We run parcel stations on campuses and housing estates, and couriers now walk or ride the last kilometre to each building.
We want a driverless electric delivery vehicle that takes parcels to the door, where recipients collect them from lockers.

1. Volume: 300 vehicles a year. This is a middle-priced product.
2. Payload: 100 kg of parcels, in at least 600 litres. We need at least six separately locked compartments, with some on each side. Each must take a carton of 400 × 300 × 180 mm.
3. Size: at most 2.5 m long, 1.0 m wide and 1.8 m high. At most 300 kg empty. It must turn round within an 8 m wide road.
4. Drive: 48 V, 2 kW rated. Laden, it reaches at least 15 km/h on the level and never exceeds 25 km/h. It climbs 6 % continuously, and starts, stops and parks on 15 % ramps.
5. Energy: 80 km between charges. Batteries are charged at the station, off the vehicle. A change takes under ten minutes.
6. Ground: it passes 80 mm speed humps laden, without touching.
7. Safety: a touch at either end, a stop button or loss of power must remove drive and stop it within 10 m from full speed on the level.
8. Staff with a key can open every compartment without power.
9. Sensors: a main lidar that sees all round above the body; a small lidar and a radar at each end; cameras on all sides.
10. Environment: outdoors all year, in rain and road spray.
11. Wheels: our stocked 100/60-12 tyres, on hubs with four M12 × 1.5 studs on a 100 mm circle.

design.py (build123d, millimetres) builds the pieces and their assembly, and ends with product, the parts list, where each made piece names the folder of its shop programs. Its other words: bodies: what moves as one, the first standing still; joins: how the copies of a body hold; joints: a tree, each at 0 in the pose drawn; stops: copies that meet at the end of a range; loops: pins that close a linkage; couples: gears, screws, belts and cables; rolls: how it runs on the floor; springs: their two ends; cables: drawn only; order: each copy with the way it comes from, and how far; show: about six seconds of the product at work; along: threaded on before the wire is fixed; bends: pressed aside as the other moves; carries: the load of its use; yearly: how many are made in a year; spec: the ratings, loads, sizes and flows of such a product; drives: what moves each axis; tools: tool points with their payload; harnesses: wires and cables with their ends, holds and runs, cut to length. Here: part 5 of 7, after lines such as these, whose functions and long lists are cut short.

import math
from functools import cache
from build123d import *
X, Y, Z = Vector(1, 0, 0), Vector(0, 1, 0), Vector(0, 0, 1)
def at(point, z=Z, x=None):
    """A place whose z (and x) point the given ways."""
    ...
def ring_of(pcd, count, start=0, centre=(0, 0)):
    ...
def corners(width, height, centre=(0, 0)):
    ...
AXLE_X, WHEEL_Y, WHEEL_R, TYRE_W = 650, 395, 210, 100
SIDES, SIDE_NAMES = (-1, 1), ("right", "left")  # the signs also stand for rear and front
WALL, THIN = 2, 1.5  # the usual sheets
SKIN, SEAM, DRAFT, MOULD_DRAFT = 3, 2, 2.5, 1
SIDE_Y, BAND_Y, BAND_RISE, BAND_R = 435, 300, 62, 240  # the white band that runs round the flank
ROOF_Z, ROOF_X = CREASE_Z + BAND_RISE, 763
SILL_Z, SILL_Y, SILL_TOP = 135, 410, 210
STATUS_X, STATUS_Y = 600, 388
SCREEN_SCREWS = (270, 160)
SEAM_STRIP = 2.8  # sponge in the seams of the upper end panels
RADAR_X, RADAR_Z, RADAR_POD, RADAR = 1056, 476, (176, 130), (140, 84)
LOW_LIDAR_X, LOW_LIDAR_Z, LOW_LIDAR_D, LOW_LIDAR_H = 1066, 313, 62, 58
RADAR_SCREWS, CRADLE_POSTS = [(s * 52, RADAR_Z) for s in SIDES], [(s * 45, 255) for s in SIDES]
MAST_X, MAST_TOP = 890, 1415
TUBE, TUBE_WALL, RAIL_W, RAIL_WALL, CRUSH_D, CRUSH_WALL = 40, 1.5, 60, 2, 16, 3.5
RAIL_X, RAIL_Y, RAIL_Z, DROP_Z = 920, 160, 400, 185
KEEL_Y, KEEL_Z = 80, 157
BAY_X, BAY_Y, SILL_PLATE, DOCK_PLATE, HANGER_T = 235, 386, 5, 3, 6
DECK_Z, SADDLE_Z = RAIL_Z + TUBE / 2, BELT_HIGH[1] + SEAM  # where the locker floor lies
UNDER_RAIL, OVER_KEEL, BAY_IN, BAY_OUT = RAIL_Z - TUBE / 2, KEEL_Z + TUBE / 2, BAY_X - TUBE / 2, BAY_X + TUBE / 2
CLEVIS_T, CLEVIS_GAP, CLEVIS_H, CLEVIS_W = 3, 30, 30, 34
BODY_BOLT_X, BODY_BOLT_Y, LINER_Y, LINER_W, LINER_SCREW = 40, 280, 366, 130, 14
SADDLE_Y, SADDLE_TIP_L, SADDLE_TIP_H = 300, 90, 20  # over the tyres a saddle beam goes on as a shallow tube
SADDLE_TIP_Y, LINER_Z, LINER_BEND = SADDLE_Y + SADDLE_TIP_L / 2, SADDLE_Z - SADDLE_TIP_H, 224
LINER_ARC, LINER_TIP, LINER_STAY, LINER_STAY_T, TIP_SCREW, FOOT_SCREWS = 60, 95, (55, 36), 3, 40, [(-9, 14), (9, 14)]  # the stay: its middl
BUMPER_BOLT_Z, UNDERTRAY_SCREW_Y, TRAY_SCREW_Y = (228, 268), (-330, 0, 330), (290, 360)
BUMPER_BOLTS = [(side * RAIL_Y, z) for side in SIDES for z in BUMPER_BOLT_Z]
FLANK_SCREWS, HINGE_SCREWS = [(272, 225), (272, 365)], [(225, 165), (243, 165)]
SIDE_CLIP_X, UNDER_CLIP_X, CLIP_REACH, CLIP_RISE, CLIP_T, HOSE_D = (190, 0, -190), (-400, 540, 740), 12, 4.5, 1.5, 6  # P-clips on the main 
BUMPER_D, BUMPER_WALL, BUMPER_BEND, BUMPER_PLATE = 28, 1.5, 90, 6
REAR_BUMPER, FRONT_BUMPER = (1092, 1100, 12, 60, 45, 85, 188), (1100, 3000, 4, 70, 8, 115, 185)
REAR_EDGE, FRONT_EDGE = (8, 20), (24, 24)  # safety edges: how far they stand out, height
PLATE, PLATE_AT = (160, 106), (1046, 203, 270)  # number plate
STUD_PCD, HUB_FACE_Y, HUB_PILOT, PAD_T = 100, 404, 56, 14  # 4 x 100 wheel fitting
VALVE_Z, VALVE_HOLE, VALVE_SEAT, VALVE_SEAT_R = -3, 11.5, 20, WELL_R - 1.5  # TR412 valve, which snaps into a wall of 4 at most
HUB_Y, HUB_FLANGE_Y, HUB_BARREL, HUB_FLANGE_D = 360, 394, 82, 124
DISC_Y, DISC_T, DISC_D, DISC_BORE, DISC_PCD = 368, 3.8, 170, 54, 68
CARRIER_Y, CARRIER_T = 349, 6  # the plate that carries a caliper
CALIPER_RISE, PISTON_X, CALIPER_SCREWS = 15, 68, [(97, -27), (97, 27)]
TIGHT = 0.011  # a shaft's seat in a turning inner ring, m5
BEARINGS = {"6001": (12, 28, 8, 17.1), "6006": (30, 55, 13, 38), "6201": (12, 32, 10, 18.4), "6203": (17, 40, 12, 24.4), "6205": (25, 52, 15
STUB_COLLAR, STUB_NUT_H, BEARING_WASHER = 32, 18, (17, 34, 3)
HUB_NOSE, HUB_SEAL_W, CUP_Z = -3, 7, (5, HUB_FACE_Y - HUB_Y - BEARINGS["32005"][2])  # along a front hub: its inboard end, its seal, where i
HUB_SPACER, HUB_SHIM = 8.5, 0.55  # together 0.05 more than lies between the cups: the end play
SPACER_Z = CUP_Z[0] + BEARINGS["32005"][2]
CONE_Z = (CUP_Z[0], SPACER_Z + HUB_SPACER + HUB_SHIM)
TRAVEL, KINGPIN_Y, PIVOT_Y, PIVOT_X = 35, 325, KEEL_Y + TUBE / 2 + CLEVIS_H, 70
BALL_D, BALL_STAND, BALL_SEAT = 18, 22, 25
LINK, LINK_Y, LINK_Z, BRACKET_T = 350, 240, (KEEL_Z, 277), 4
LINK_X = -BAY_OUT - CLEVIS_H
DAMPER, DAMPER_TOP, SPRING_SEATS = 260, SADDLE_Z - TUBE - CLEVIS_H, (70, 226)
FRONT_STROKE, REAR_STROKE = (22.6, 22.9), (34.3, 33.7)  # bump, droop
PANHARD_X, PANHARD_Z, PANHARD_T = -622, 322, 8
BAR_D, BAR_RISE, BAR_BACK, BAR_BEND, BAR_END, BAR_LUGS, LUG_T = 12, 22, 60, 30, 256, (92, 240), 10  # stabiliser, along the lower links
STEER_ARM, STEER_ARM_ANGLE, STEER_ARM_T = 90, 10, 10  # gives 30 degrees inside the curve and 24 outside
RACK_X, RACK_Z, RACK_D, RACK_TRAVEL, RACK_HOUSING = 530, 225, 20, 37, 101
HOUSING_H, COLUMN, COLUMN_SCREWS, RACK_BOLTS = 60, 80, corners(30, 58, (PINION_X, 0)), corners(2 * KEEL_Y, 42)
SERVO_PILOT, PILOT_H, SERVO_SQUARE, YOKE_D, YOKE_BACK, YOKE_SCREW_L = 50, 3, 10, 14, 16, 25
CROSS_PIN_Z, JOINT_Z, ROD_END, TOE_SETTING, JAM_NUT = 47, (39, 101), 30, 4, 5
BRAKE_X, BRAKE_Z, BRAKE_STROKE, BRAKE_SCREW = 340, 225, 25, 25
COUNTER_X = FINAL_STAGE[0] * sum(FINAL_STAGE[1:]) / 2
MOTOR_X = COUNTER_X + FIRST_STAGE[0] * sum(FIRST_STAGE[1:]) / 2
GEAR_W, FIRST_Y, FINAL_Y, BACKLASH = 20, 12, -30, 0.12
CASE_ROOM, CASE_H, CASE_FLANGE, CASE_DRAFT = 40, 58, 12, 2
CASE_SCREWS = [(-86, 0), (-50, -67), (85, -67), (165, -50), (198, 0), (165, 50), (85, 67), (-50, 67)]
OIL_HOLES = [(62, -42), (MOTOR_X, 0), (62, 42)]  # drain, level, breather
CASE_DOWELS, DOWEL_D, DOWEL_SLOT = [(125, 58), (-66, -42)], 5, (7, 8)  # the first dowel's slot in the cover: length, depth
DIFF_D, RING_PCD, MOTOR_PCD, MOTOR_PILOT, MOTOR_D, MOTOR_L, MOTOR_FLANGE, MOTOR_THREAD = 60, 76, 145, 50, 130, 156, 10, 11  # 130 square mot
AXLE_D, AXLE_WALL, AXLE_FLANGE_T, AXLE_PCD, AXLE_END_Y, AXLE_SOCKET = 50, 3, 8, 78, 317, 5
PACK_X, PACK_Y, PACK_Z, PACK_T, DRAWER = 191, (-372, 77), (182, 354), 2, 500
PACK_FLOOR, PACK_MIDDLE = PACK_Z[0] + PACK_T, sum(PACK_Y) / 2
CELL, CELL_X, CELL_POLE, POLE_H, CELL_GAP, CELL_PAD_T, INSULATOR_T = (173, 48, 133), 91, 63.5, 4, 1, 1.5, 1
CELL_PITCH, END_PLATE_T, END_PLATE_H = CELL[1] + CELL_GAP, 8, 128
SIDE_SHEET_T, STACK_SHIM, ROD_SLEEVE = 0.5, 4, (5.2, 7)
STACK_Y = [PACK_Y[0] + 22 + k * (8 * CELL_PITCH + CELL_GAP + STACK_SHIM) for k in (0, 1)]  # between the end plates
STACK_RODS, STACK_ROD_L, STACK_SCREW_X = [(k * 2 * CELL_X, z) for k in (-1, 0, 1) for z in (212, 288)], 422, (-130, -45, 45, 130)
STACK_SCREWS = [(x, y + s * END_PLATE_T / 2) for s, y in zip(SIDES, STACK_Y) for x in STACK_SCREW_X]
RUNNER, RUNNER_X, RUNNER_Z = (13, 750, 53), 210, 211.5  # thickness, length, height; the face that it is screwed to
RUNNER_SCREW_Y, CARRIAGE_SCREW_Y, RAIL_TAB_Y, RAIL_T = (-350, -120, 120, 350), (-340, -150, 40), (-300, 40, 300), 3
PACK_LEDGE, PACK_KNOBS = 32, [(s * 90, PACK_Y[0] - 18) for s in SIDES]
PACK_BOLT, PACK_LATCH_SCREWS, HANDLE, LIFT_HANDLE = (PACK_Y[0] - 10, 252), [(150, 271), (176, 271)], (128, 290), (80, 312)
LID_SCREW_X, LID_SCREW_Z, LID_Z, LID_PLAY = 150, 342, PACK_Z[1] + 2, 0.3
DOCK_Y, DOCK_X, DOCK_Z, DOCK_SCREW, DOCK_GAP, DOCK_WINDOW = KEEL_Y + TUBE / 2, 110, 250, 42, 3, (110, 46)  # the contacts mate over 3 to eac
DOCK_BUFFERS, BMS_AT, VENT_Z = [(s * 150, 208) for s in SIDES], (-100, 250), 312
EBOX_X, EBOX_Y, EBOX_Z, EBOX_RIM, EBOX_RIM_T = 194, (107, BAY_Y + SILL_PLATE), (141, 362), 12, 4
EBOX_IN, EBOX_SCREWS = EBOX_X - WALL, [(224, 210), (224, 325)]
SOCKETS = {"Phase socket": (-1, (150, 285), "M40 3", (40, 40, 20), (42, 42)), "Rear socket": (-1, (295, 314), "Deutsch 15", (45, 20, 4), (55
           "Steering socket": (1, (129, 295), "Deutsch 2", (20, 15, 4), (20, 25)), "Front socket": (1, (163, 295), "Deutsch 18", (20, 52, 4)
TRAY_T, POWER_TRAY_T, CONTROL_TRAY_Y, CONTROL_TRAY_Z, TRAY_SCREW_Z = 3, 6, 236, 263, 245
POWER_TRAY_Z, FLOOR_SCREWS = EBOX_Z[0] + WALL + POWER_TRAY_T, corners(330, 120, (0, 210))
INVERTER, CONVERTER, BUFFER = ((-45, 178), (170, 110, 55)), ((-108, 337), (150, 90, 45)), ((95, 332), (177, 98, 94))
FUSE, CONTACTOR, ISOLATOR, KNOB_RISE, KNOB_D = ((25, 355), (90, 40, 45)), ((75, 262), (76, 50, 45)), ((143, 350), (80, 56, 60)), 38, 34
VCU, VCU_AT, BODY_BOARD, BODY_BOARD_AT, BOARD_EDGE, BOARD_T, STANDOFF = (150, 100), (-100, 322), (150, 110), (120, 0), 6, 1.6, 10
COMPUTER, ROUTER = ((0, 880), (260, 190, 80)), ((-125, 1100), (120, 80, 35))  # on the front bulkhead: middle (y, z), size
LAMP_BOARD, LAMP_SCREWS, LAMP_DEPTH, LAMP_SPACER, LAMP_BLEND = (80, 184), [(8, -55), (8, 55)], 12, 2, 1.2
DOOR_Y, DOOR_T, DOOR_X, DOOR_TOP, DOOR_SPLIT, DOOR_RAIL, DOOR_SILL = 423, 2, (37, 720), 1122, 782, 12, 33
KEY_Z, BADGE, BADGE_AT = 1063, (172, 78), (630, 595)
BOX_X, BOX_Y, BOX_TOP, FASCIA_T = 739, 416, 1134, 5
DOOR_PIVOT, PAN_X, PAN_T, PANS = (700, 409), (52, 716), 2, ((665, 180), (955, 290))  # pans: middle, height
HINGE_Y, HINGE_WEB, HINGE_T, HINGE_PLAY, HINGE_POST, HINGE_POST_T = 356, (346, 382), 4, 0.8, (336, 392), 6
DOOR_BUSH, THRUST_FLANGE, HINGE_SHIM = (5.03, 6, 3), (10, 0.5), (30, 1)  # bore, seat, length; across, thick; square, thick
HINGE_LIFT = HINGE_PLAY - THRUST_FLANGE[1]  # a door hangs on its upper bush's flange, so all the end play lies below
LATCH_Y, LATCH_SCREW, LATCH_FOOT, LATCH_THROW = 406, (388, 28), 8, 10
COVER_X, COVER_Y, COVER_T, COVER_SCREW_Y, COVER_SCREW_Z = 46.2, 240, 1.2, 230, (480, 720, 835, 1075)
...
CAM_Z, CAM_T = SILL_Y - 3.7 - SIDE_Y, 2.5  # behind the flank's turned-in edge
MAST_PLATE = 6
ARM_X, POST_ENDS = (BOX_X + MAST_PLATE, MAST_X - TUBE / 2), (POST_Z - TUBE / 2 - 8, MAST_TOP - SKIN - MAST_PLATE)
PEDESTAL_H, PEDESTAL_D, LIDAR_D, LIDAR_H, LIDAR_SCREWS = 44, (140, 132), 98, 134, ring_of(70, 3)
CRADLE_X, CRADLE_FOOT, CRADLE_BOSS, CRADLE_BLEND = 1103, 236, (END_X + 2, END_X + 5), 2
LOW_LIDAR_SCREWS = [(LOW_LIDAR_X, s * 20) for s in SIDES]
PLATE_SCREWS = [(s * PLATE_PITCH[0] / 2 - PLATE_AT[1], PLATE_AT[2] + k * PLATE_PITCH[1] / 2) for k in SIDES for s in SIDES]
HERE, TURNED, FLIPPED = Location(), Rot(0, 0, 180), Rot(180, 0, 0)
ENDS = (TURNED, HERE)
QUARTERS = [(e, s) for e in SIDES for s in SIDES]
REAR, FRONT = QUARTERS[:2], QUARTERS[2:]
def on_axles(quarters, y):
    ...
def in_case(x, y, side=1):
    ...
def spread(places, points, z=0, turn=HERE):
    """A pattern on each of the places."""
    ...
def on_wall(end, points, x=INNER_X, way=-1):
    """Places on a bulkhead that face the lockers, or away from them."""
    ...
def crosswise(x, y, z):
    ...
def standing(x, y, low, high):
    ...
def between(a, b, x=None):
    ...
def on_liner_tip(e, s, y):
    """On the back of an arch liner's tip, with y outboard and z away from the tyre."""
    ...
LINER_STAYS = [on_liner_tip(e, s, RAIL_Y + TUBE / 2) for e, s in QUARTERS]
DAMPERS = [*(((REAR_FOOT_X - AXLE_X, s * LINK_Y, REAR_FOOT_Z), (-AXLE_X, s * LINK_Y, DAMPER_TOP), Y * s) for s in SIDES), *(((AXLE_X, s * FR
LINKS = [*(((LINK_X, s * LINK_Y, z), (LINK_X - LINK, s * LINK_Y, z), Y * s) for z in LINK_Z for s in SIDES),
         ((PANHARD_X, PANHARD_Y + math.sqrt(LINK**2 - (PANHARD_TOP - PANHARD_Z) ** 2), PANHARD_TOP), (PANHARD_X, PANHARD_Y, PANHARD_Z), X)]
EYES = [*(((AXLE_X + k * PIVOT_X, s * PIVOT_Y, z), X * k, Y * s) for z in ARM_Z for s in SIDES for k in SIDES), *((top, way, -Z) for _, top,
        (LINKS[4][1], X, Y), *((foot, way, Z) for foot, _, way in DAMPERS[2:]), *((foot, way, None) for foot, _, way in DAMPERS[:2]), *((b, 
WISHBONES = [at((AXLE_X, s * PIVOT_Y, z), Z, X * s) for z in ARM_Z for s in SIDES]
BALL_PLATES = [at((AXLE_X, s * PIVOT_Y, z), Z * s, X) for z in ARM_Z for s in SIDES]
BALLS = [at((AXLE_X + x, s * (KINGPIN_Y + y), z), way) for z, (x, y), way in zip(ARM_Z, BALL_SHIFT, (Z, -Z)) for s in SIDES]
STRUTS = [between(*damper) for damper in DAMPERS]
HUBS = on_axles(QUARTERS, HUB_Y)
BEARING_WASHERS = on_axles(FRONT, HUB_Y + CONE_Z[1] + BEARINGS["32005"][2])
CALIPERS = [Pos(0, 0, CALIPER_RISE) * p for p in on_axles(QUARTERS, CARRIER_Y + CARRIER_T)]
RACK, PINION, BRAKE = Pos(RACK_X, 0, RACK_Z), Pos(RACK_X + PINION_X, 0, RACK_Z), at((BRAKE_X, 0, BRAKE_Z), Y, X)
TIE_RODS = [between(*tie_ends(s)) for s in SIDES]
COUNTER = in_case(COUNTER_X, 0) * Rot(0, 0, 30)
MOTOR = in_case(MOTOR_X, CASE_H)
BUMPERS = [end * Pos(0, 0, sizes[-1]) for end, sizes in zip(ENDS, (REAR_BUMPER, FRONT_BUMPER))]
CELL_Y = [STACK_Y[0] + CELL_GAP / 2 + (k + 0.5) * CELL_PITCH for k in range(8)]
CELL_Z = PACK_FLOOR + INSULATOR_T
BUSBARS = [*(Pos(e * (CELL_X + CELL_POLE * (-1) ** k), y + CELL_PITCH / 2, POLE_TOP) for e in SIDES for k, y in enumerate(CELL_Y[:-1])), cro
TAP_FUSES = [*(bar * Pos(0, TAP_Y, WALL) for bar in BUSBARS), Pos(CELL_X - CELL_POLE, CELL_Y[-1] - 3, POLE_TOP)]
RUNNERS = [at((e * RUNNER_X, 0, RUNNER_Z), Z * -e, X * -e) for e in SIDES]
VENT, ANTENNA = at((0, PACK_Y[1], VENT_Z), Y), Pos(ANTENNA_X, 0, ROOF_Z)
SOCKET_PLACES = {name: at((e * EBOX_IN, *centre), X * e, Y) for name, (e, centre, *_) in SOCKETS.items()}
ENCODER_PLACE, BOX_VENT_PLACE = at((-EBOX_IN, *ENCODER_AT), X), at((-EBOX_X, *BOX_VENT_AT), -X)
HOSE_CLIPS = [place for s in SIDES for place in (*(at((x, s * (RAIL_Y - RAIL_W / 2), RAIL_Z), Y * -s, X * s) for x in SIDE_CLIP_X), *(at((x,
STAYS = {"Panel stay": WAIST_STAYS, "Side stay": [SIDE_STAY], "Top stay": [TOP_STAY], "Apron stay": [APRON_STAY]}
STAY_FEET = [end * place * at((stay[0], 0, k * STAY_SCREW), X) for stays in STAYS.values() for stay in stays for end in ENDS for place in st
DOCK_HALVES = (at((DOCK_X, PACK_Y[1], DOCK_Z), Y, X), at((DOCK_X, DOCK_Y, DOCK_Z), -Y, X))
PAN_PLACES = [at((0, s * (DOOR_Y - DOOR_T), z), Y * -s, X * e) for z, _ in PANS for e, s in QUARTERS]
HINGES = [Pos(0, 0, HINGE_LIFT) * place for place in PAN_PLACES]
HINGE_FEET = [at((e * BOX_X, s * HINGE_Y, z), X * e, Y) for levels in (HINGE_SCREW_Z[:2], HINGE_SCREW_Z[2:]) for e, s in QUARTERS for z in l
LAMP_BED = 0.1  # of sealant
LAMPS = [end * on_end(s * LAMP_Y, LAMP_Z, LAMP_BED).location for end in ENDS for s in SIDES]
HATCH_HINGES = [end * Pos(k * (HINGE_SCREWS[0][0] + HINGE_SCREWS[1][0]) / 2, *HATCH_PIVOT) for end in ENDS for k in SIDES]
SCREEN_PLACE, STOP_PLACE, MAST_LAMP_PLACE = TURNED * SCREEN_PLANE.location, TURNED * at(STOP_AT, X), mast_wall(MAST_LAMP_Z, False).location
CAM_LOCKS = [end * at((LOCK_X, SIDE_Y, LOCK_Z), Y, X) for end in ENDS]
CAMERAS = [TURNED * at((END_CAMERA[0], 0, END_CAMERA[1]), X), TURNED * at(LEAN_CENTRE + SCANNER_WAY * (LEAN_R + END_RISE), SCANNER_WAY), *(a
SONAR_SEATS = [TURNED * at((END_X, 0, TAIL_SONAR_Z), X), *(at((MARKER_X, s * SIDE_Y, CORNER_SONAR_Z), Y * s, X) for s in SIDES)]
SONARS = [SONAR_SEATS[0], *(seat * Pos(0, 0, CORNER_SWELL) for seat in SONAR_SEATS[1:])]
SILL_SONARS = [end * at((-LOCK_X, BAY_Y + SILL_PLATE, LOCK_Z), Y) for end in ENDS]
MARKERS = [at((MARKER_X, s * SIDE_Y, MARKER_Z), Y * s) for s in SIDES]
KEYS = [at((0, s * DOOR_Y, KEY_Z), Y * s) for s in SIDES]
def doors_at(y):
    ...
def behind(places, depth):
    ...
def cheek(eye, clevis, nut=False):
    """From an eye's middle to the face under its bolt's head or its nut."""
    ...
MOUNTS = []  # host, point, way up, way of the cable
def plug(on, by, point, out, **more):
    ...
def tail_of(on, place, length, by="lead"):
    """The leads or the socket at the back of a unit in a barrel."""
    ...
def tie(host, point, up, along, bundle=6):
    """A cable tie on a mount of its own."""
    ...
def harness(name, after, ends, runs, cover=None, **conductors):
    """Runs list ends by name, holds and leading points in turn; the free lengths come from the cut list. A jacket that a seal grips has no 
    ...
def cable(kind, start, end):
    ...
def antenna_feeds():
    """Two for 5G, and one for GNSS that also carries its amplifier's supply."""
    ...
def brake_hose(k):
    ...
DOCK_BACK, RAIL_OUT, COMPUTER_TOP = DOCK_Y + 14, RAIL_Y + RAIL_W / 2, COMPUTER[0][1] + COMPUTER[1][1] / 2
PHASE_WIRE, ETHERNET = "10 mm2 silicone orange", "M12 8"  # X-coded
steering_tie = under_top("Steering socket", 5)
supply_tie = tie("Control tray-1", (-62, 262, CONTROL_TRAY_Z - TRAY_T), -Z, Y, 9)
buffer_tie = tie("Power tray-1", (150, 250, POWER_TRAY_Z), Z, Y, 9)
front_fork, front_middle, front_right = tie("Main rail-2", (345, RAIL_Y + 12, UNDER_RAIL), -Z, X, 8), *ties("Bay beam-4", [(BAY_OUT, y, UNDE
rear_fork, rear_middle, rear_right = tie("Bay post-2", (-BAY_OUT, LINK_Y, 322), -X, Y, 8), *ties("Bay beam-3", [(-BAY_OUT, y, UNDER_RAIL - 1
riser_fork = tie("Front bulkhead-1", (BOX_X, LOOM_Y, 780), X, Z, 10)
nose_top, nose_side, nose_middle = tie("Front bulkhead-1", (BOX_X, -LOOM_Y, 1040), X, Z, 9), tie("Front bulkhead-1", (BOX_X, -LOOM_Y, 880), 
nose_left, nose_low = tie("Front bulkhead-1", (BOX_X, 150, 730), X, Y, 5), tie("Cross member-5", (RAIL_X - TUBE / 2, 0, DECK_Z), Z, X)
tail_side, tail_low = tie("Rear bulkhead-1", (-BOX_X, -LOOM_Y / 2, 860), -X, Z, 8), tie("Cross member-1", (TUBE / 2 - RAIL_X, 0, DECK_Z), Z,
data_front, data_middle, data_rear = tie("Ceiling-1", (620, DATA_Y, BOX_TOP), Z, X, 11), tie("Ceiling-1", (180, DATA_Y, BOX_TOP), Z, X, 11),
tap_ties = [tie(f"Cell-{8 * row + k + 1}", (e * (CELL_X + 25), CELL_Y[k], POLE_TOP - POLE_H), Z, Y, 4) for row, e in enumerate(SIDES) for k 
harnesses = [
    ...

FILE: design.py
    *(harness(name, "Wall screw-10", {"a": first, "b": second}, [["a", *via, "b"]], cables=[cable(kind, "a", "b")]) for name, kind, first, second, *via in (
        ("Roof lidar cable", "Cat6", plug("Computer-1", ETHERNET, (BOX_X + 45, 40, COMPUTER_TOP), Z), plug("Roof lidar-1", ETHERNET, (*LIDAR_CABLE, MAST_TOP + PEDESTAL_H), -Z), tie("Mast post-1", (MAST_X - TUBE / 2, 0, 1200), -X, Z, 5), (830, 30, 1300)),
        ("Mast camera cable", "coax", plug("Computer-1", "SMA", (BOX_X + 45, 65, COMPUTER_TOP), Z), {**tail_of("Camera-5", CAMERAS[4], 22, "SMA"), "exit": (0, 1, 0)}, tie("Mast post-1", (MAST_X, TUBE / 2, 1180), Y, Z, 3), (915, 34, 1275)),
        ("Front lidar cable", "Cat6", plug("Computer-1", ETHERNET, (BOX_X + 30, 70, COMPUTER_TOP - COMPUTER[1][1]), -Z), plug("Low lidar-2", ETHERNET, (LOW_LIDAR_X - LOW_LIDAR_D / 2 - 1, 0, LOW_LIDAR_Z + 22), -X),
         tie("Front bulkhead-1", (BOX_X, 70, 580), X, Z, 5), (880, 70, 350)),
        ("Router cable", "Cat6", plug("Computer-1", ETHERNET, (BOX_X + 45, -COMPUTER[1][0] / 2, 930), -Y), plug("Router-1", ETHERNET, (BOX_X + 22, -170, ROUTER[0][1] - ROUTER[1][1] / 2), -Z)))),
    antenna_feeds(),
    *map(brake_hose, range(4)),
]

PLACES = {
    # frame
    "Main rail": [Pos(0, s * RAIL_Y, RAIL_Z) for s in SIDES],
    "Cross member": [crosswise(x, 0, RAIL_Z) for x in (TUBE / 2 - RAIL_X, -AXLE_X, AXLE_X - PIVOT_X, AXLE_X + PIVOT_X, RAIL_X - TUBE / 2)],
    "Bay beam": [crosswise(e * BAY_X, 0, z) for z in (KEEL_Z, UNDER_RAIL - TUBE / 2) for e in SIDES],
    "Bay post": [standing(e * BAY_X, s * LINK_Y, OVER_KEEL, UNDER_RAIL - TUBE) * Rot(90, 0, 0) for e, s in QUARTERS],
    "Stringer": [Pos(0, s * KEEL_Y, KEEL_Z) * FLIPPED for s in SIDES],
    "Nose rail": [Pos((BAY_OUT + NOSE_END) / 2, s * KEEL_Y, KEEL_Z) * FLIPPED for s in SIDES],
    "Upright": [standing(AXLE_X + k * PIVOT_X, s * KEEL_Y, OVER_KEEL, UNDER_RAIL) for s in SIDES for k in SIDES],
    "Drop post": [end * standing(RAIL_X - TUBE / 2, e * s * RAIL_Y, DROP_Z, UNDER_RAIL) for e, end in zip(SIDES, ENDS) for s in SIDES],
    "Saddle post": [standing(e * AXLE_X, s * RAIL_Y, DECK_Z, SADDLE_Z - TUBE) for e, s in QUARTERS],
    "Saddle beam": [crosswise(e * AXLE_X, 0, SADDLE_Z - TUBE / 2) for e in SIDES],
    "Saddle tip": [at((e * AXLE_X, s * SADDLE_TIP_Y, SADDLE_Z - SADDLE_TIP_H / 2), Z, Y * s) for e, s in QUARTERS],
    "Crush tube": [*(at(p, -Z) for p in BODY_BOLTS), *(RACK * at((HOUSING_FRONT, y, z), X) for y, z in RACK_BOLTS), *(p for end in ENDS for p in on_wall(end, BUMPER_BOLTS, RAIL_X))],
    "Stay tube": spread(STAY_FEET[-8:], [(0, 0)], -TUBE),
    "Clevis": [at(Vector(eye) - up * CLEVIS_H, up, way) for eye, way, up in EYES if up is not None],
    "Sill plate": doors_at(BAY_Y + SILL_PLATE / 2),
    "Lidar hanger": [end * Pos(RAIL_X, 0, 0) for end in ENDS],
    "Brake bracket": [Pos(BRAKE_X, 0, OVER_KEEL)],
    "Dock plate": [Pos(0, DOCK_Y, 0)],
    "Undertray": [Pos(0, 0, SILL_Z)],
    "Undertray screw": spread([HERE], [(e * BAY_X, y) for e in SIDES for y in UNDERTRAY_SCREW_Y], SILL_Z, FLIPPED),
    "Arch liner": [at((e * AXLE_X, s * LINER_Y, LINER_Z), Z, X * e) for e, s in QUARTERS],
    "Liner stay": LINER_STAYS,
    "Liner screw": [*(at((e * AXLE_X, s * LINER_Y + k * LINER_SCREW, LINER_Z - WALL), -Z) for e, s in QUARTERS for k in SIDES),
                    *(Pos(e * BAY_X, s * LINER_Y, OVER_KEEL + WALL) for e, s in QUARTERS),
                    *(stay * at((x, LINER_STAY_T, z), Y) for stay in LINER_STAYS for x, z in FOOT_SCREWS),
                    *spread([on_liner_tip(e, s, LINER_Y) for e, s in QUARTERS], [(0, k * TIP_SCREW) for k in SIDES], -WALL, FLIPPED)],
    # bumpers
    "Rear bumper": BUMPERS[:1],
    "Front bumper": BUMPERS[1:],
    "Rear bumper plate": BUMPERS[:1],
    "Front bumper plate": BUMPERS[1:],
    "Rear contact strip": BUMPERS[:1],
    "Front contact strip": BUMPERS[1:],
    "Bumper plug": [place * end for place, sizes in zip(BUMPERS, (REAR_BUMPER, FRONT_BUMPER)) for end in bumper_ends(sizes)],
    "Bumper bolt": [p for end in ENDS for p in on_wall(end, BUMPER_BOLTS, RAIL_X + BUMPER_PLATE, 1)],
    "Bumper nut": [p for end in ENDS for p in on_wall(end, BUMPER_BOLTS, RAIL_X - TUBE)],
    # suspension
    "Wishbone": WISHBONES,
    "Lower ball plate": BALL_PLATES[:2],
    "Upper ball plate": BALL_PLATES[2:],
    "Damper seat": WISHBONES[:2],
    "Link": [between(*link) for link in LINKS],
    "Sleeve": [*(at(eye, way) for eye, way, _ in EYES[:8]), *(at(eye, way) for *eyes, way in LINKS for eye in eyes)],
    "Pivot bush": [*(at(eye, way) for eye, way, _ in EYES[:8]), *(at(eye, way) for *eyes, way in LINKS for eye in eyes)],
    "Damper bush": [at(eye, way) for *eyes, way in DAMPERS for eye in eyes],
    "Pivot bolt": [at(Vector(eye) + way * cheek(eye, up), way) for eye, way, up in EYES if up is not None],
    "Bracket bolt": [at(Vector(eye) + way * cheek(eye, up), way) for eye, way, up in EYES if up is None],
    "Pivot nut": [at(Vector(eye) - way * cheek(eye, up, True), -way) for eye, way, up in EYES],
    "Ball socket": BALLS,
    "Ball stud": BALLS,
    "Ball nut": behind(BALLS, -BALL_STAND - CARRIER_T),
    "Rear damper tube": STRUTS[:2],
    "Rear damper rod": STRUTS[:2],
    "Front damper tube": STRUTS[2:],
    "Front damper rod": STRUTS[2:],
    "Damper head": STRUTS,
    "Bump stop": STRUTS,
    "Rear spring": behind(STRUTS[:2], -SPRING_SEATS[0]),
    "Front spring": behind(STRUTS[2:], -SPRING_SEATS[0]),
    "Bar lug": [at((LINK_X - x, s * LINK_Y, LINK_Z[0]), -X, -Y) for s in SIDES for x in BAR_LUGS],
    "Stabiliser": [Pos(LINK_X, 0, LINK_Z[0] + BAR_RISE)],
    "Bar screw": [Pos(LINK_X - x - LUG_T / 2, s * LINK_Y, LINK_Z[0] + BAR_RISE + BAR_D / 2 + 10) for s in SIDES for x in BAR_LUGS],
    # steering
    "Right knuckle": [Pos(AXLE_X, -KINGPIN_Y, WHEEL_R)],
    "Left knuckle": [Pos(AXLE_X, KINGPIN_Y, WHEEL_R)],
    "Steering arm": [at((AXLE_X, s * KINGPIN_Y, RACK_Z + BALL_STAND + STEER_ARM_T / 2), Z * s, X) for s in SIDES],
    "Stub axle": on_axles(FRONT, CARRIER_Y),
    "Rack housing": [RACK],
    "Rack bush": [RACK * at((0, s * (RACK_HOUSING - WIPER), 0), Y * -s) for s in SIDES],
    "Rack wiper": [RACK * at((0, s * RACK_HOUSING, 0), Y * -s) for s in SIDES],
    "Rack": [RACK],
    "Rack yoke": [RACK * at((0, 0, 0), X, Y)],
    "Yoke screw": [RACK * at((YOKE_BACK + YOKE_SCREW_L, 0, 0), X)],
    "Yoke nut": [RACK * at((HOUSING_FRONT, 0, 0), X)],
    "Rack bolt": [RACK * at((HOUSING_PLAN[1][0], y, z), -X) for y, z in RACK_BOLTS],
    "Rack nut": [RACK * at((HOUSING_FRONT + TUBE, y, z), X) for y, z in RACK_BOLTS],
    "Steering pinion": [PINION],
    "Low pinion bearing inner": [PINION * Pos(0, 0, LOW_BEARING_Z)],
    "Low pinion bearing outer": [PINION * Pos(0, 0, LOW_BEARING_Z)],
    "Top pinion bearing inner": [PINION * Pos(0, 0, TOP_BEARING_Z)],
    "Top pinion bearing outer": [PINION * Pos(0, 0, TOP_BEARING_Z)],
    "Sensor magnet": [PINION * Pos(0, 0, LOW_BEARING_Z - 7)],
    "Angle sensor": [PINION * Pos(0, 0, -HOUSING_H / 2) * FLIPPED],
    "Angle sensor screw": spread([PINION], SENSOR_SCREWS, -HOUSING_H / 2 - 4, FLIPPED),
    "Steering column": [PINION * Pos(0, 0, HOUSING_H / 2)],
    "Universal joint": [PINION],
    "Cross pin": [PINION * at((-11, 0, CROSS_PIN_Z), X)],
    "Steering servo": [PINION * Pos(0, 0, HOUSING_H / 2 + COLUMN)],
    "Servo output": [PINION * Pos(0, 0, HOUSING_H / 2 + COLUMN)],
    "Column screw": spread([RACK], COLUMN_SCREWS, HOUSING_H / 2 + COLUMN + 10),
    "Rack end": [at(tie_ends(s)[0], Y * s) for s in SIDES],
    "Rack end stud": TIE_RODS,
    "Tie rod": TIE_RODS,
    "Jam nut": behind(TIE_RODS, -TIE_ROD_END),
    "Rod end": [at(outer, Z, inner - outer) for inner, outer in map(tie_ends, SIDES)],
    "Rod end stud": [at(tie_ends(s)[1]) for s in SIDES],
    "Rod end nut": [at(tie_ends(s)[1] + Z * (BALL_STAND + STEER_ARM_T)) for s in SIDES],
    # rear axle
    "Motor case": [in_case(0, 0)],
    "Cover case": [in_case(0, 0, -1)],
    "Case dowel": spread([in_case(0, 0)], CASE_DOWELS, -6),
    "Case screw": spread([in_case(0, 0, -1)], CASE_SCREWS, CASE_FLANGE),
    "Plug washer": spread([in_case(0, CASE_H, -1)], OIL_HOLES),
    "Oil plug": spread([in_case(0, CASE_H, -1)], OIL_HOLES[:2], 1),
    "Breather": spread([in_case(0, CASE_H, -1)], OIL_HOLES[2:], 1),
    "Motor stator": [MOTOR],
    "Motor rotor": [MOTOR],
    "Motor screw": spread([MOTOR], ring_of(MOTOR_PCD, 4, 45), MOTOR_FLANGE),
    "Motor key": [in_case(MOTOR_X + 3.5, FIRST_Y + GEAR_W / 2)],
    "Motor pinion": [in_case(MOTOR_X, FIRST_Y)],
    "Pinion washer": [in_case(MOTOR_X, FIRST_Y) * FLIPPED],
    "Pinion screw": [in_case(MOTOR_X, FIRST_Y - 1.5) * FLIPPED],
    "Countershaft": [COUNTER],
    "Counter key": [COUNTER * Pos(5.5, 0, FIRST_Y + GEAR_W / 2)],
    "Counter wheel": [COUNTER * Pos(0, 0, FIRST_Y)],
    "Counter spacer": [COUNTER * Pos(0, 0, FIRST_Y + GEAR_W)],
    "Counter bearing inner": [in_case(COUNTER_X, CASE_ROOM, s) for s in SIDES],
    "Counter bearing outer": [in_case(COUNTER_X, CASE_ROOM, s) for s in SIDES],
    "Differential": [in_case(0, 0)],
    "Side gear": on_axles(REAR, 0),
    "Final wheel": [in_case(0, FINAL_Y)],
    "Final wheel screw": spread([in_case(0, FINAL_Y)], ring_of(RING_PCD, 6), GEAR_W + 7),
    "Differential bearing inner": on_axles(REAR, CASE_ROOM),
    "Differential bearing outer": on_axles(REAR, CASE_ROOM),
    "Axle tube": on_axles(REAR, 0),
    "Axle flange": on_axles(REAR, CASE_H),
    "Axle screw": spread(on_axles(REAR, CASE_H + AXLE_FLANGE_T), ring_of(AXLE_PCD, 4, 45)),
    "Axle end": on_axles(REAR, AXLE_END_Y),
    "Link bracket": [Pos(-AXLE_X, s * LINK_Y + k * (CLEVIS_GAP + BRACKET_T) / 2, WHEEL_R) for s, k in ((-1, -1), (1, -1), (1, 1))],
    "Panhard bracket": [Pos(-AXLE_X, (CLEVIS_GAP + PANHARD_T) / 2 - LINK_Y, WHEEL_R)],
    "Half shaft": on_axles(REAR, 0),
    "Shaft seal": on_axles(REAR, AXLE_END_Y + 8),
    "Axle bearing inner": on_axles(REAR, CARRIER_Y - BEARINGS["6205"][2]),
    "Axle bearing outer": on_axles(REAR, CARRIER_Y - BEARINGS["6205"][2]),
    "Caliper plate": [Pos(-AXLE_X, s * (CARRIER_Y + CARRIER_T / 2), WHEEL_R) for s in SIDES],
    "Retainer screw": spread(on_axles(REAR, CARRIER_Y + CARRIER_T), ring_of(DISC_PCD, 4, 45)),
    "Hub key": [p * Pos(7.5, 0, 0) for p in on_axles(REAR, HUB_KEY_Y)],
    # hubs, brakes and wheels
    "Rear hub": HUBS[:2],
    "Front hub": HUBS[2:],
    "Hub bearing inner": [hub * Pos(0, 0, z) for hub in HUBS[2:] for z in CONE_Z],
    "Hub bearing outer": [hub * Pos(0, 0, z) for hub in HUBS[2:] for z in CUP_Z],
    "Hub spacer": behind(HUBS[2:], -SPACER_Z),
    "Hub shim": behind(HUBS[2:], -SPACER_Z - HUB_SPACER),
    "Hub seal": behind(HUBS[2:], -HUB_NOSE),
    "Grease cap": on_axles(FRONT, HUB_FACE_Y + 8),
    "Hub washer": on_axles(REAR, HUB_FACE_Y),
    "Bearing washer": BEARING_WASHERS,
    "Hub nut": on_axles(REAR, HUB_FACE_Y + 3),
    "Stub nut": behind(BEARING_WASHERS, -BEARING_WASHER[2]),
    "Brake disc": on_axles(QUARTERS, DISC_Y),
    "Disc screw": spread(on_axles(QUARTERS, DISC_Y), ring_of(DISC_PCD, 4, 45), 0, FLIPPED),
    "Rear caliper": CALIPERS[:2],
    "Front caliper": CALIPERS[2:],
    "Caliper screw": spread(CALIPERS, CALIPER_SCREWS, -CARRIER_T, FLIPPED),
    "Wheel stud": spread(on_axles(QUARTERS, HUB_FLANGE_Y), ring_of(STUD_PCD, 4), 0, FLIPPED),
    "Wheel": on_axles(QUARTERS, WHEEL_Y),
    "Tyre": on_axles(QUARTERS, WHEEL_Y),
    "Tyre valve": [p * at((VALVE_SEAT_R, 0, VALVE_Z), -X) for p in on_axles(QUARTERS, WHEEL_Y)],
    "Wheel nut": spread(on_axles(QUARTERS, HUB_FACE_Y + PAD_T), ring_of(STUD_PCD, 4)),
    "Hub cap": on_axles(QUARTERS, HUB_FACE_Y + PAD_T),
    "Brake cylinder": [BRAKE],
    "Brake ram": [BRAKE],
    "Master cylinder": [BRAKE],
    "Master piston": [BRAKE],
    "Brake screw": spread([BRAKE], [(s * BRAKE_SCREW, 0) for s in SIDES], BRACKET_T + 8),
    "Hose clip": HOSE_CLIPS,
    "Clip screw": behind(HOSE_CLIPS, -CLIP_T),
    # battery drawer
    "Drawer rail": ENDS,
    "Rail screw": [Pos(e * BAY_X, y, OVER_KEEL + RAIL_T) for e in SIDES for y in RAIL_TAB_Y],
    "Runner": RUNNERS,
    "Runner carriage": RUNNERS,
    "Runner screw": [place * at((-RAIL_T, y, 0), -X) for place in RUNNERS for y in RUNNER_SCREW_Y],
    "Battery tray": [HERE],

    "Carriage screw": [place * at((RUNNER[0] + WALL, y, 0), X) for place in RUNNERS for y in CARRIAGE_SCREW_Y],
    "Knob nut": spread([HERE], PACK_KNOBS, PACK_Z[0] - WALL, FLIPPED),
    "Pack knob": spread([HERE], PACK_KNOBS, PACK_FLOOR),
    "Battery case": [HERE],
    "Pack front": [Pos(0, PACK_Y[0], 0)],
    "Pack back": [Pos(0, PACK_Y[1] - PACK_T, 0)],
    "Battery lid": [HERE],
    "Lid gasket": [Pos(0, PACK_MIDDLE, LID_Z - GASKET_T)],
    "Lid nut": [at((e * LID_SCREW_X, y - s * PACK_T, LID_SCREW_Z), Y * -s) for s, y in zip(SIDES, PACK_Y) for e in SIDES],
    "Lid screw": [at((e * LID_SCREW_X, y + s * (LID_PLAY + THIN), LID_SCREW_Z), Y * s) for s, y in zip(SIDES, PACK_Y) for e in SIDES],
    "Pack vent": [VENT],
    "Lift handle": [at((e * PACK_X, PACK_MIDDLE, LIFT_HANDLE[1]), X * e, Y * e) for e in SIDES],
    "Cell insulator": [Pos(0, 0, PACK_FLOOR)],
    "Cell": [Pos(e * CELL_X, y, CELL_Z) for e in SIDES for y in CELL_Y],
    "Cell pad": [Pos(e * CELL_X, STACK_Y[0] + CELL_GAP / 2 + k * CELL_PITCH, CELL_Z) for e in SIDES for k in range(len(CELL_Y) + 1)],
    "Side insulator": [Pos(e * CELL_X + s * (CELL[0] + SIDE_SHEET_T) / 2, 0, CELL_Z) for e, s in QUARTERS],
    "Stack shim": [Pos(e * CELL_X, STACK_Y[1], CELL_Z) for e in SIDES],
    "Front end plate": [Pos(0, STACK_Y[0] - END_PLATE_T / 2, 0)],
    "Back end plate": [Pos(0, STACK_Y[1] + END_PLATE_T / 2, 0)],
    "Stack rod": [at((x, STACK_Y[0] - END_PLATE_T + 1 + STACK_ROD_L, z), Y) for x, z in STACK_RODS],
    "Rod sleeve": [at((x, STACK_Y[0], z), Y) for x, z in STACK_RODS],
    "Stack nut": [at((x, STACK_Y[1] + END_PLATE_T, z), Y) for x, z in STACK_RODS],
    "Stack screw": spread([HERE], STACK_SCREWS, PACK_Z[0], FLIPPED),
    "Busbar": BUSBARS,
    "Tap fuse": TAP_FUSES,
    "Battery manager": [at((BMS_AT[0], PACK_Y[1] - PACK_T, BMS_AT[1]), -Y, X)],
    "Dock plug": DOCK_HALVES[:1],
    "Dock socket": DOCK_HALVES[1:],
    "Dock buffer": [at((x, DOCK_Y, z), -Y) for x, z in DOCK_BUFFERS],
    "Dock screw": [at((x, DOCK_Y + DOCK_PLATE, z), Y) for x, z in (*((DOCK_X + s * DOCK_SCREW, DOCK_Z) for s in SIDES), *DOCK_BUFFERS)],
    "Drawer handle": [at((0, PACK_Y[0], HANDLE[1]), -Y, X)],
    "Drawer latch": [HERE],
    "Drawer latch nut": [at((x, PACK_Y[0] + PACK_T, z), Y) for x, z in PACK_LATCH_SCREWS],
    "Drawer latch screw": [at((x, PACK_Y[0] - 20, z), -Y) for x, z in PACK_LATCH_SCREWS],
    "Drawer bolt": [at((0, *PACK_BOLT), X)],
    "Pack screw": [*(at((s * HANDLE[0] / 2, PACK_Y[0] + PACK_T, HANDLE[1]), Y) for s in SIDES), *(at((DOCK_X + s * DOCK_SCREW, PACK_Y[1] - PACK_T, DOCK_Z), -Y) for s in SIDES),
                   *(at((BMS_AT[0] + s * 50, PACK_Y[1], BMS_AT[1]), Y) for s in SIDES), *(at((e * (PACK_X - PACK_T), y, z), X * -e) for e in SIDES for y, z in LIFT_SCREWS)],
    # electrical box
    "Electrical box": [HERE],
    "Box roof": [Pos(0, 0, EBOX_Z[1] - WALL)],
    "Rear box side": [Pos(WALL / 2 - EBOX_X, 0, 0)],
    "Front box side": [Pos(EBOX_X - WALL / 2, 0, 0)],
    "Box rim": [Pos(0, EBOX_Y[1], 0)],
    "Box screw": [at((e * x, EBOX_Y[1] + EBOX_RIM_T, z), Y) for e in SIDES for x, z in EBOX_SCREWS],
    "Dock gasket": [Pos(DOCK_X, EBOX_Y[0], DOCK_Z)],
    "Phase socket": [SOCKET_PLACES["Phase socket"]],
    "Rear socket": [SOCKET_PLACES["Rear socket"]],
    "Steering socket": [SOCKET_PLACES["Steering socket"]],
    "Front socket": [SOCKET_PLACES["Front socket"]],
    "Riser socket": [SOCKET_PLACES["Riser socket"]],
    "Encoder socket": [ENCODER_PLACE],
    "Box vent": [BOX_VENT_PLACE],
    "Socket screw": [screw_place for name, place in SOCKET_PLACES.items() for screw_place in spread([place], corners(*SOCKETS[name][4]), WALL)],
    "Box lid": [Pos(0, EBOX_LID_Y, 0)],
    "Box gasket": [Pos(0, EBOX_LID_Y - GASKET_T, 0)],
    "Knob grommet": [at((KNOB_AT[0], EBOX_LID_Y, KNOB_AT[1]), Y)],
    "Box lid screw": [at((x, EBOX_LID_Y + WALL, z), Y) for x, z in EBOX_LID_SCREWS],
    "Power tray": [Pos(0, 0, POWER_TRAY_Z)],
    "Floor screw": spread([HERE], FLOOR_SCREWS, EBOX_Z[0], FLIPPED),
    "Control tray": [Pos(0, 0, CONTROL_TRAY_Z)],
    "Edge trim": [Pos(0, CONTROL_TRAY_Y, CONTROL_TRAY_Z - TRAY_T / 2)],
    "Tray nut": [at((e * EBOX_X, y, TRAY_SCREW_Z), X * e) for e in SIDES for y in TRAY_SCREW_Y],
    "Tray screw": [at((e * (EBOX_IN - TRAY_T), y, TRAY_SCREW_Z), X * -e) for e in SIDES for y in TRAY_SCREW_Y],
    "Motor controller": [Pos(*INVERTER[0], POWER_TRAY_Z)],
    "Converter": [Pos(*CONVERTER[0], POWER_TRAY_Z)],
    "Main fuse": [Pos(*FUSE[0], POWER_TRAY_Z)],
    "Contactor": [Pos(*CONTACTOR[0], POWER_TRAY_Z)],
    "Service switch": [Pos(*ISOLATOR[0], POWER_TRAY_Z)],
    "Buffer battery": [Pos(*BUFFER[0], CONTROL_TRAY_Z)],
    "Unit screw": [*(Pos(*p, POWER_TRAY_Z + 3) for unit in POWER_UNITS for p in feet(unit)), *(Pos(*p, CONTROL_TRAY_Z + 3) for p in feet(BUFFER))],
    "Unit nut": spread([HERE], feet(BUFFER), CONTROL_TRAY_Z - TRAY_T, FLIPPED),
    "Vehicle board": [Pos(*VCU_AT, CONTROL_TRAY_Z - TRAY_T + STANDOFF)],
    "Body board": [Pos(*BODY_BOARD_AT, BOX_TOP - THIN + STANDOFF)],
    "Standoff": spread([HERE], board_holes(VCU, VCU_AT), CONTROL_TRAY_Z - TRAY_T) + spread([HERE], board_holes(BODY_BOARD, BODY_BOARD_AT), BOX_TOP - THIN),
    "Board screw": spread([HERE], board_holes(VCU, VCU_AT), CONTROL_TRAY_Z - TRAY_T + STANDOFF + BOARD_T) + spread([HERE], board_holes(BODY_BOARD, BODY_BOARD_AT), BOX_TOP - THIN + STANDOFF + BOARD_T),
    # lockers
    "Locker floor": [HERE],
    "Rear bulkhead": [TURNED],
    "Front bulkhead": [HERE],
    "Divider": [HERE],
    "Spine": ENDS,
    "Ceiling": [Pos(0, 0, BOX_TOP)],
    "Jamb": [end * Pos(0, BOX_Y, 0) for end in ENDS],
    "Roof stool": [Pos(*p, BOX_TOP) for p in STOOLS],
    "Body bolt": [Pos(x, y, z + WALL) for x, y, z in BODY_BOLTS],
    "Body nut": [at((x, y, z - TUBE), -Z) for x, y, z in BODY_BOLTS],
    "Shelf": [at((e * (INNER_X + THIN / 2) / 2, 0, 0), Z, X * s) for e, s in QUARTERS],
    "Hinge post": [at((e * (INNER_X - HINGE_POST_T / 2), 0, 0), Z, X * s) for e, s in QUARTERS],
    "Trunk grommet": [p for end, trunks in zip(ENDS, TRUNKS) for p in on_wall(end, [(y, TRUNK_Z) for y in trunks], way=1)],
    "Lock grommet": [Pos(*p, z) for z in (DOOR_SPLIT, BOX_TOP - THIN) for p in corners(2 * LOCK_CABLE[0], 2 * LOCK_CABLE[1])],
    "Fascia": [end * Pos(0, BOX_Y + WALL, 0) for end in ENDS],
    "Lower door": doors_at(DOOR_Y - DOOR_T / 2),
    "Upper door": doors_at(DOOR_Y - DOOR_T / 2),
    "Lower seal": doors_at(BOX_Y + WALL + SEAL_T / 2),
    "Upper seal": doors_at(BOX_Y + WALL + SEAL_T / 2),
    "Lower heel seal": doors_at(DOOR_Y - GASKET_T / 2),
    "Upper heel seal": doors_at(DOOR_Y - GASKET_T / 2),
    "Lower pan": PAN_PLACES[:4],
    "Upper pan": PAN_PLACES[4:],
    "Lower hinge": HINGES[:4],
    "Upper hinge": HINGES[4:],
    "Hinge screw": HINGE_FEET,
    "Hinge shim": behind(HINGE_FEET, WALL + HINGE_POST_T + HINGE_SHIM[1]),
    "Door pin": [at((e * x, s * DOOR_PIVOT[1], z + HINGE_LIFT + k * (height / 2 - PAN_T - HINGE_PLAY)), Z * k) for z, height in PANS for e, s in QUARTERS for k in SIDES for x, _ in DOOR_PINS],
    "Door bush": [at((e * DOOR_PIVOT[0], s * DOOR_PIVOT[1], z + k * (height / 2 - PAN_T)), Z * k) for z, height in PANS for e, s in QUARTERS for k in SIDES],
    "Door latch": PAN_PLACES,
    "Latch bolt": PAN_PLACES,
    "Latch screw": [at((THIN / 2 + LATCH_FOOT, s * LATCH_SCREW[0], z + k * LATCH_SCREW[1]), X) for z, _ in PANS for s in SIDES for k in SIDES],
    "Latch nut": [at((-THIN / 2 - LATCH_FOOT, s * LATCH_SCREW[0], z + k * LATCH_SCREW[1]), -X) for z, _ in PANS for s in SIDES for k in SIDES],
    "Key switch": KEYS,
    "Release puller": KEYS,
    "Upper lock cover": [at((0, 0, PANS[1][0]), Z * (e * s), X * e) for e, s in QUARTERS],
    "Lower lock cover A": behind(ENDS, -PANS[0][0]),
    "Lower lock cover B": behind(ENDS, -PANS[0][0]),
    "Cover screw": [at((THIN / 2 + COVER_T, s * COVER_SCREW_Y, z), X) for s in SIDES for z in COVER_SCREW_Z],
    "Cover nut": [at((-THIN / 2 - COVER_T, s * COVER_SCREW_Y, z), -X) for s in SIDES for z in COVER_SCREW_Z],
    "Badge": [at((BADGE_AT[0], s * DOOR_Y, BADGE_AT[1]), Y * s, X) for s in SIDES],
    "Roof": [Pos(0, 0, ROOF_Z)],
    "Roof seal": [Pos(0, 0, ROOF_Z)],
    "Roof nut": spread([HERE], ROOF_SCREWS, BOX_TOP + THIN),
    "Roof screw": spread([HERE], ROOF_SCREWS, BOX_TOP - THIN, FLIPPED),
    "Computer": on_wall(HERE, COMPUTER[:1], BOX_X, 1),
    "Router": on_wall(HERE, ROUTER[:1], BOX_X, 1),
    "Wall screw": on_wall(HERE, FRONT_FIXINGS),
    # outer panels
    "Right hoop": [HERE],
    "Left hoop": [HERE],
    "Rear right corner": [TURNED],
    "Rear left corner": [TURNED],
    "Front right corner": [HERE],
    "Front left corner": [HERE],
    "Flank A": ENDS,
    "Flank B": ENDS,
    "Flank bracket": [end * Pos(0, 0, (FLANK_SCREWS[0][1] + FLANK_SCREWS[1][1]) / 2) * turn for end in ENDS for turn in (HERE, FLIPPED)],
    "Flank screw": [at((e * x, s * (BAY_Y + SILL_PLATE + WALL), z), Y * s) for e, s in QUARTERS for x, z in FLANK_SCREWS],
    "Hatch": ENDS,
    "Hatch ledge": ENDS,
    "Hatch seal": [end * Pos(0, SIDE_Y - SKIN - HATCH_GAP, HATCH_SEAL_Z) for end in ENDS],
    "Hatch magnet": [end * at((k * MAGNET_X, SIDE_Y - SKIN, HATCH_SEAL_Z), -Y) for end in ENDS for k in SIDES],
    "Lock plate": behind(CAM_LOCKS, SKIN),
    "Hatch hinge leaf": HATCH_HINGES,
    "Hatch hinge flap": HATCH_HINGES,
    "Hatch hinge screw": [at((e * x, s * (BAY_Y + SILL_PLATE + 2), z), Y * s) for e, s in QUARTERS for x, z in HINGE_SCREWS],
    "Cam lock barrel": CAM_LOCKS,
    "Cam lock core": CAM_LOCKS,
    "Lock cam": behind(CAM_LOCKS, CAM_T - CAM_Z),
    "Cam screw": spread(CAM_LOCKS, [(0, 0)], CAM_Z - CAM_T, FLIPPED),
    "Cam lock nut": behind(CAM_LOCKS, SKIN + LOCK_PLATE[2]),
    "Tail panel": [TURNED],
    "Nose panel": [HERE],
    "Apron": ENDS,
    "Seam strip": [end * Pos(0, s * (BAND_Y - SEAM + SEAM_STRIP / 2), 0) for end in ENDS for s in SIDES],
    **{name: [end * place for stay in stays for end in ENDS for place in stay_pair(stay)] for name, stays in STAYS.items()},
    "Stay nut": behind(STAY_FEET, -WALL),
    "Stay screw": spread(STAY_FEET[:-8], [(0, 0)], -WALL, FLIPPED),
    "Apron screw": spread(STAY_FEET[-8:], [(0, 0)], -TUBE, FLIPPED),
    # mast
    "Mast foot": on_wall(HERE, [(0, POST_Z)], BOX_X, 1),
    "Mast arm": [Pos(sum(ARM_X) / 2, 0, POST_Z)],
    "Mast post": [standing(MAST_X, 0, *POST_ENDS)],
    "Mast head": [Pos(MAST_X, 0, MAST_TOP - SKIN)],
    "Mast bush": [Pos(*LIDAR_CABLE, MAST_TOP - SKIN - MAST_PLATE)],
    "Mast cover": [HERE],
    "Mast gasket": [Pos(0, 0, ROOF_Z)],
    "Pedestal": [Pos(MAST_X, 0, MAST_TOP)],
    "Pedestal screw": spread([HERE], PEDESTAL_SCREWS, MAST_TOP + 20),
    "Roof lidar": [Pos(MAST_X, 0, MAST_TOP + PEDESTAL_H)],
    "Roof lidar head": [Pos(MAST_X, 0, MAST_TOP + PEDESTAL_H + 48.1)],
    "Roof lidar screw": spread([Pos(MAST_X, 0, MAST_TOP)], LIDAR_SCREWS, PEDESTAL_H - 6, FLIPPED),
    "Mast lamp": [MAST_LAMP_PLACE],
    "Mast lens": [MAST_LAMP_PLACE * Pos(0, 0, 6)],
    "Antenna": [ANTENNA],
    "Antenna nut": behind([ANTENNA], THIN),
    # lamps, screen and sensors
    "Lamp housing": LAMPS,
    "Lamp board": behind(LAMPS, -LAMP_SPACER),
    "Lamp spacer": spread(LAMPS, LAMP_SCREWS),
    "Lamp screw": spread(LAMPS, LAMP_SCREWS, -SKIN - LAMP_BED - 0.05, FLIPPED),
    "Lamp boot": behind(LAMPS, LAMP_BED),
    "Tail lens": behind(LAMPS[:2], -LAMP_DEPTH),
    "Head lens": behind(LAMPS[2:], -LAMP_DEPTH),
    "Right status lens": [HERE],
    "Left status lens": [HERE],
    "Status lamp": [Pos(STATUS_X, s * STATUS_Y, ROOF_Z - 32) for s in SIDES],
    "Marker lamp": MARKERS,
    "Small panel nut": behind([*MARKERS, MAST_LAMP_PLACE], SKIN) + behind(KEYS, FASCIA_T + WALL) + behind([ENCODER_PLACE], WALL) + behind([VENT], PACK_T) + behind([BOX_VENT_PLACE], WALL),
    "Camera": CAMERAS,
    "Camera nut": behind(CAMERAS, SKIN + 0.04),
    "Sonar": SONARS,
    "Sill sonar": SILL_SONARS,
    "Large panel nut": behind(SONAR_SEATS, SKIN + 0.04) + behind(SILL_SONARS, SILL_PLATE) + behind([STOP_PLACE], SKIN + 0.04),
    "Stop switch": [STOP_PLACE],
    "Stop button": [STOP_PLACE],
    "Screen": [SCREEN_PLACE],
    "Screen glass": [SCREEN_PLACE],
    "Screen screw": spread([SCREEN_PLACE], corners(*SCREEN_SCREWS), -SKIN, FLIPPED),
    "Radar": [end * at((RADAR_X, 0, RADAR_Z), X, Y) for end in ENDS],
    "Radar screw": [p for end in ENDS for p in on_wall(end, RADAR_SCREWS, RADAR_X - SKIN)],
    "Visor": ENDS,
    "Lidar cradle": ENDS,
    "Cradle post": [p for end in ENDS for p in on_wall(end, CRADLE_POSTS, RAIL_X + HANGER_T, 1)],
    "Post screw": [p for end in ENDS for p in on_wall(end, CRADLE_POSTS, RAIL_X)],
    "Cradle washer": [p for end in ENDS for p in on_wall(end, CRADLE_POSTS, CRADLE_BOSS[1], 1)],
    "Cradle screw": [p for end in ENDS for p in on_wall(end, CRADLE_POSTS, CRADLE_BOSS[1] + 1.6, 1)],
    "Low lidar": [end * Pos(LOW_LIDAR_X, 0, LOW_LIDAR_Z) for end in ENDS],
    "Low lidar screw": spread(ENDS, LOW_LIDAR_SCREWS, LOW_LIDAR_Z - 3, FLIPPED),
    "Plate holder": [TURNED],
    "Number plate": [TURNED],
    "Plate screw": on_wall(TURNED, PLATE_SCREWS, PLATE_AT[0] + THIN, 1),
    # cable fixings
    "Tie mount": [at(point, up, along) for _, point, up, along in MOUNTS],
}

if __name__ == "__main__":
    assembly = Compound(children=[
        *[place * make_main_rail() for place in PLACES["Main rail"]],  # Main rail
        *[place * make_cross_member() for place in PLACES["Cross member"]],  # Cross member
        *[place * make_bay_beam() for place in PLACES["Bay beam"]],  # Bay beam
        *[place * make_bay_post() for place in PLACES["Bay post"]],  # Bay post
        *[place * make_stringer() for place in PLACES["Stringer"]],  # Stringer
        *[place * make_nose_rail() for place in PLACES["Nose rail"]],  # Nose rail
        *[place * make_upright() for place in PLACES["Upright"]],  # Upright
        *[place * make_drop_post() for place in PLACES["Drop post"]],  # Drop post
        *[place * make_saddle_post() for place in PLACES["Saddle post"]],  # Saddle post
        *[place * make_saddle_beam() for place in PLACES["Saddle beam"]],  # Saddle beam
        *[place * make_saddle_tip() for place in PLACES["Saddle tip"]],  # Saddle tip
        *[place * make_crush_tube() for place in PLACES["Crush tube"]],  # Crush tube
        *[place * make_stay_tube() for place in PLACES["Stay tube"]],  # Stay tube
        *[place * make_clevis() for place in PLACES["Clevis"]],  # Clevis
        *[place * make_sill_plate() for place in PLACES["Sill plate"]],  # Sill plate
        *[place * make_lidar_hanger() for place in PLACES["Lidar hanger"]],  # Lidar hanger
        *[place * make_brake_bracket() for place in PLACES["Brake bracket"]],  # Brake bracket
        *[place * make_dock_plate() for place in PLACES["Dock plate"]],  # Dock plate
        *[place * make_undertray() for place in PLACES["Undertray"]],  # Undertray
        *[place * screw("TAPPING", 4.8, 13) for place in PLACES["Undertray screw"]],  # Undertray screw
        *[place * make_arch_liner() for place in PLACES["Arch liner"]],  # Arch liner
        *[place * make_liner_stay() for place in PLACES["Liner stay"]],  # Liner stay
        *[place * screw("TAPPING", 4.8, 13) for place in PLACES["Liner screw"]],  # Liner screw
        *[place * make_rear_bumper() for place in PLACES["Rear bumper"]],  # Rear bumper
        *[place * make_front_bumper() for place in PLACES["Front bumper"]],  # Front bumper
        *[place * make_rear_bumper_plate() for place in PLACES["Rear bumper plate"]],  # Rear bumper plate
        *[place * make_front_bumper_plate() for place in PLACES["Front bumper plate"]],  # Front bumper plate
        *[place * contact_strip(REAR_BUMPER, REAR_EDGE) for place in PLACES["Rear contact strip"]],  # Rear contact strip
        *[place * contact_strip(FRONT_BUMPER, FRONT_EDGE) for place in PLACES["Front contact strip"]],  # Front contact strip
        *[place * bumper_plug() for place in PLACES["Bumper plug"]],  # Bumper plug
        *[place * screw("ISO4017", 8, 60) for place in PLACES["Bumper bolt"]],  # Bumper bolt
        *[place * lock_nut(8) for place in PLACES["Bumper nut"]],  # Bumper nut
        *[place * make_wishbone() for place in PLACES["Wishbone"]],  # Wishbone
        *[place * make_lower_ball_plate() for place in PLACES["Lower ball plate"]],  # Lower ball plate
        *[place * make_upper_ball_plate() for place in PLACES["Upper ball plate"]],  # Upper ball plate
        *[place * make_damper_seat() for place in PLACES["Damper seat"]],  # Damper seat
        *[place * make_link() for place in PLACES["Link"]],  # Link
        *[place * make_sleeve() for place in PLACES["Sleeve"]],  # Sleeve
        *[place * rubber_bush() for place in PLACES["Pivot bush"]],  # Pivot bush
        *[place * rubber_bush() for place in PLACES["Damper bush"]],  # Damper bush
        *[place * screw("ISO4017", 10, 50) for place in PLACES["Pivot bolt"]],  # Pivot bolt
        *[place * screw("ISO4017", 10, 55) for place in PLACES["Bracket bolt"]],  # Bracket bolt
        *[place * lock_nut(10) for place in PLACES["Pivot nut"]],  # Pivot nut
        *[place * ball_socket() for place in PLACES["Ball socket"]],  # Ball socket
        *[place * ball_stud() for place in PLACES["Ball stud"]],  # Ball stud
        *[place * lock_nut(10) for place in PLACES["Ball nut"]],  # Ball nut
        *[place * damper_tube(*REAR_STROKE) for place in PLACES["Rear damper tube"]],  # Rear damper tube
        *[place * damper_rod() for place in PLACES["Rear damper rod"]],  # Rear damper rod
        *[place * damper_tube(*FRONT_STROKE) for place in PLACES["Front damper tube"]],  # Front damper tube
        *[place * damper_rod() for place in PLACES["Front damper rod"]],  # Front damper rod
        *[place * damper_head() for place in PLACES["Damper head"]],  # Damper head
        *[place * bump_stop() for place in PLACES["Bump stop"]],  # Bump stop
        *[place * make_rear_spring() for place in PLACES["Rear spring"]],  # Rear spring
        *[place * make_front_spring() for place in PLACES["Front spring"]],  # Front spring
        *[place * make_bar_lug() for place in PLACES["Bar lug"]],  # Bar lug
        *[place * make_stabiliser() for place in PLACES["Stabiliser"]],  # Stabiliser
        *[place * screw("ISO4762", 6, 10) for place in PLACES["Bar screw"]],  # Bar screw
        *[place * make_right_knuckle() for place in PLACES["Right knuckle"]],  # Right knuckle
        *[place * make_left_knuckle() for place in PLACES["Left knuckle"]],  # Left knuckle
        *[place * make_steering_arm() for place in PLACES["Steering arm"]],  # Steering arm
        *[place * make_stub_axle() for place in PLACES["Stub axle"]],  # Stub axle
        *[place * make_rack_housing() for place in PLACES["Rack housing"]],  # Rack housing
        *[place * ring(RACK_D + 0.08, RACK_BUSH[0] + 0.045, RACK_BUSH[1]) for place in PLACES["Rack bush"]],  # Rack bush
        *[place * ring(RACK_D, RACK_BUSH[0] + 0.2, WIPER) for place in PLACES["Rack wiper"]],  # Rack wiper
        *[place * make_rack() for place in PLACES["Rack"]],  # Rack
        *[place * make_rack_yoke() for place in PLACES["Rack yoke"]],  # Rack yoke
        *[place * yoke_screw() for place in PLACES["Yoke screw"]],  # Yoke screw
        *[place * jam_nut(16) for place in PLACES["Yoke nut"]],  # Yoke nut
        *[place * screw("ISO4017", 8, 100) for place in PLACES["Rack bolt"]],  # Rack bolt
        *[place * lock_nut(8) for place in PLACES["Rack nut"]],  # Rack nut
        *[place * make_steering_pinion() for place in PLACES["Steering pinion"]],  # Steering pinion
        *[place * inner_ring("6001") for place in PLACES["Low pinion bearing inner"]],  # Low pinion bearing inner
        *[place * outer_ring("6001") for place in PLACES["Low pinion bearing outer"]],  # Low pinion bearing outer
        *[place * inner_ring("6201") for place in PLACES["Top pinion bearing inner"]],  # Top pinion bearing inner
        *[place * outer_ring("6201") for place in PLACES["Top pinion bearing outer"]],  # Top pinion bearing outer
        *[place * ring(0, 6, 3) for place in PLACES["Sensor magnet"]],  # Sensor magnet
        *[place * angle_sensor() for place in PLACES["Angle sensor"]],  # Angle sensor
        *[place * screw("ISO4762", 4, 12) for place in PLACES["Angle sensor screw"]],  # Angle sensor screw
        *[place * make_steering_column() for place in PLACES["Steering column"]],  # Steering column
        *[place * universal_joint() for place in PLACES["Universal joint"]],  # Universal joint
        *[place * ring(0, 4 + TIGHT, 22) for place in PLACES["Cross pin"]],  # Cross pin
        *[place * steering_servo() for place in PLACES["Steering servo"]],  # Steering servo
        *[place * servo_output() for place in PLACES["Servo output"]],  # Servo output
        *[place * screw("ISO4762", 6, 100) for place in PLACES["Column screw"]],  # Column screw
        *[place * rack_end_socket() for place in PLACES["Rack end"]],  # Rack end
        *[place * ball_stud(ROD_END) for place in PLACES["Rack end stud"]],  # Rack end stud
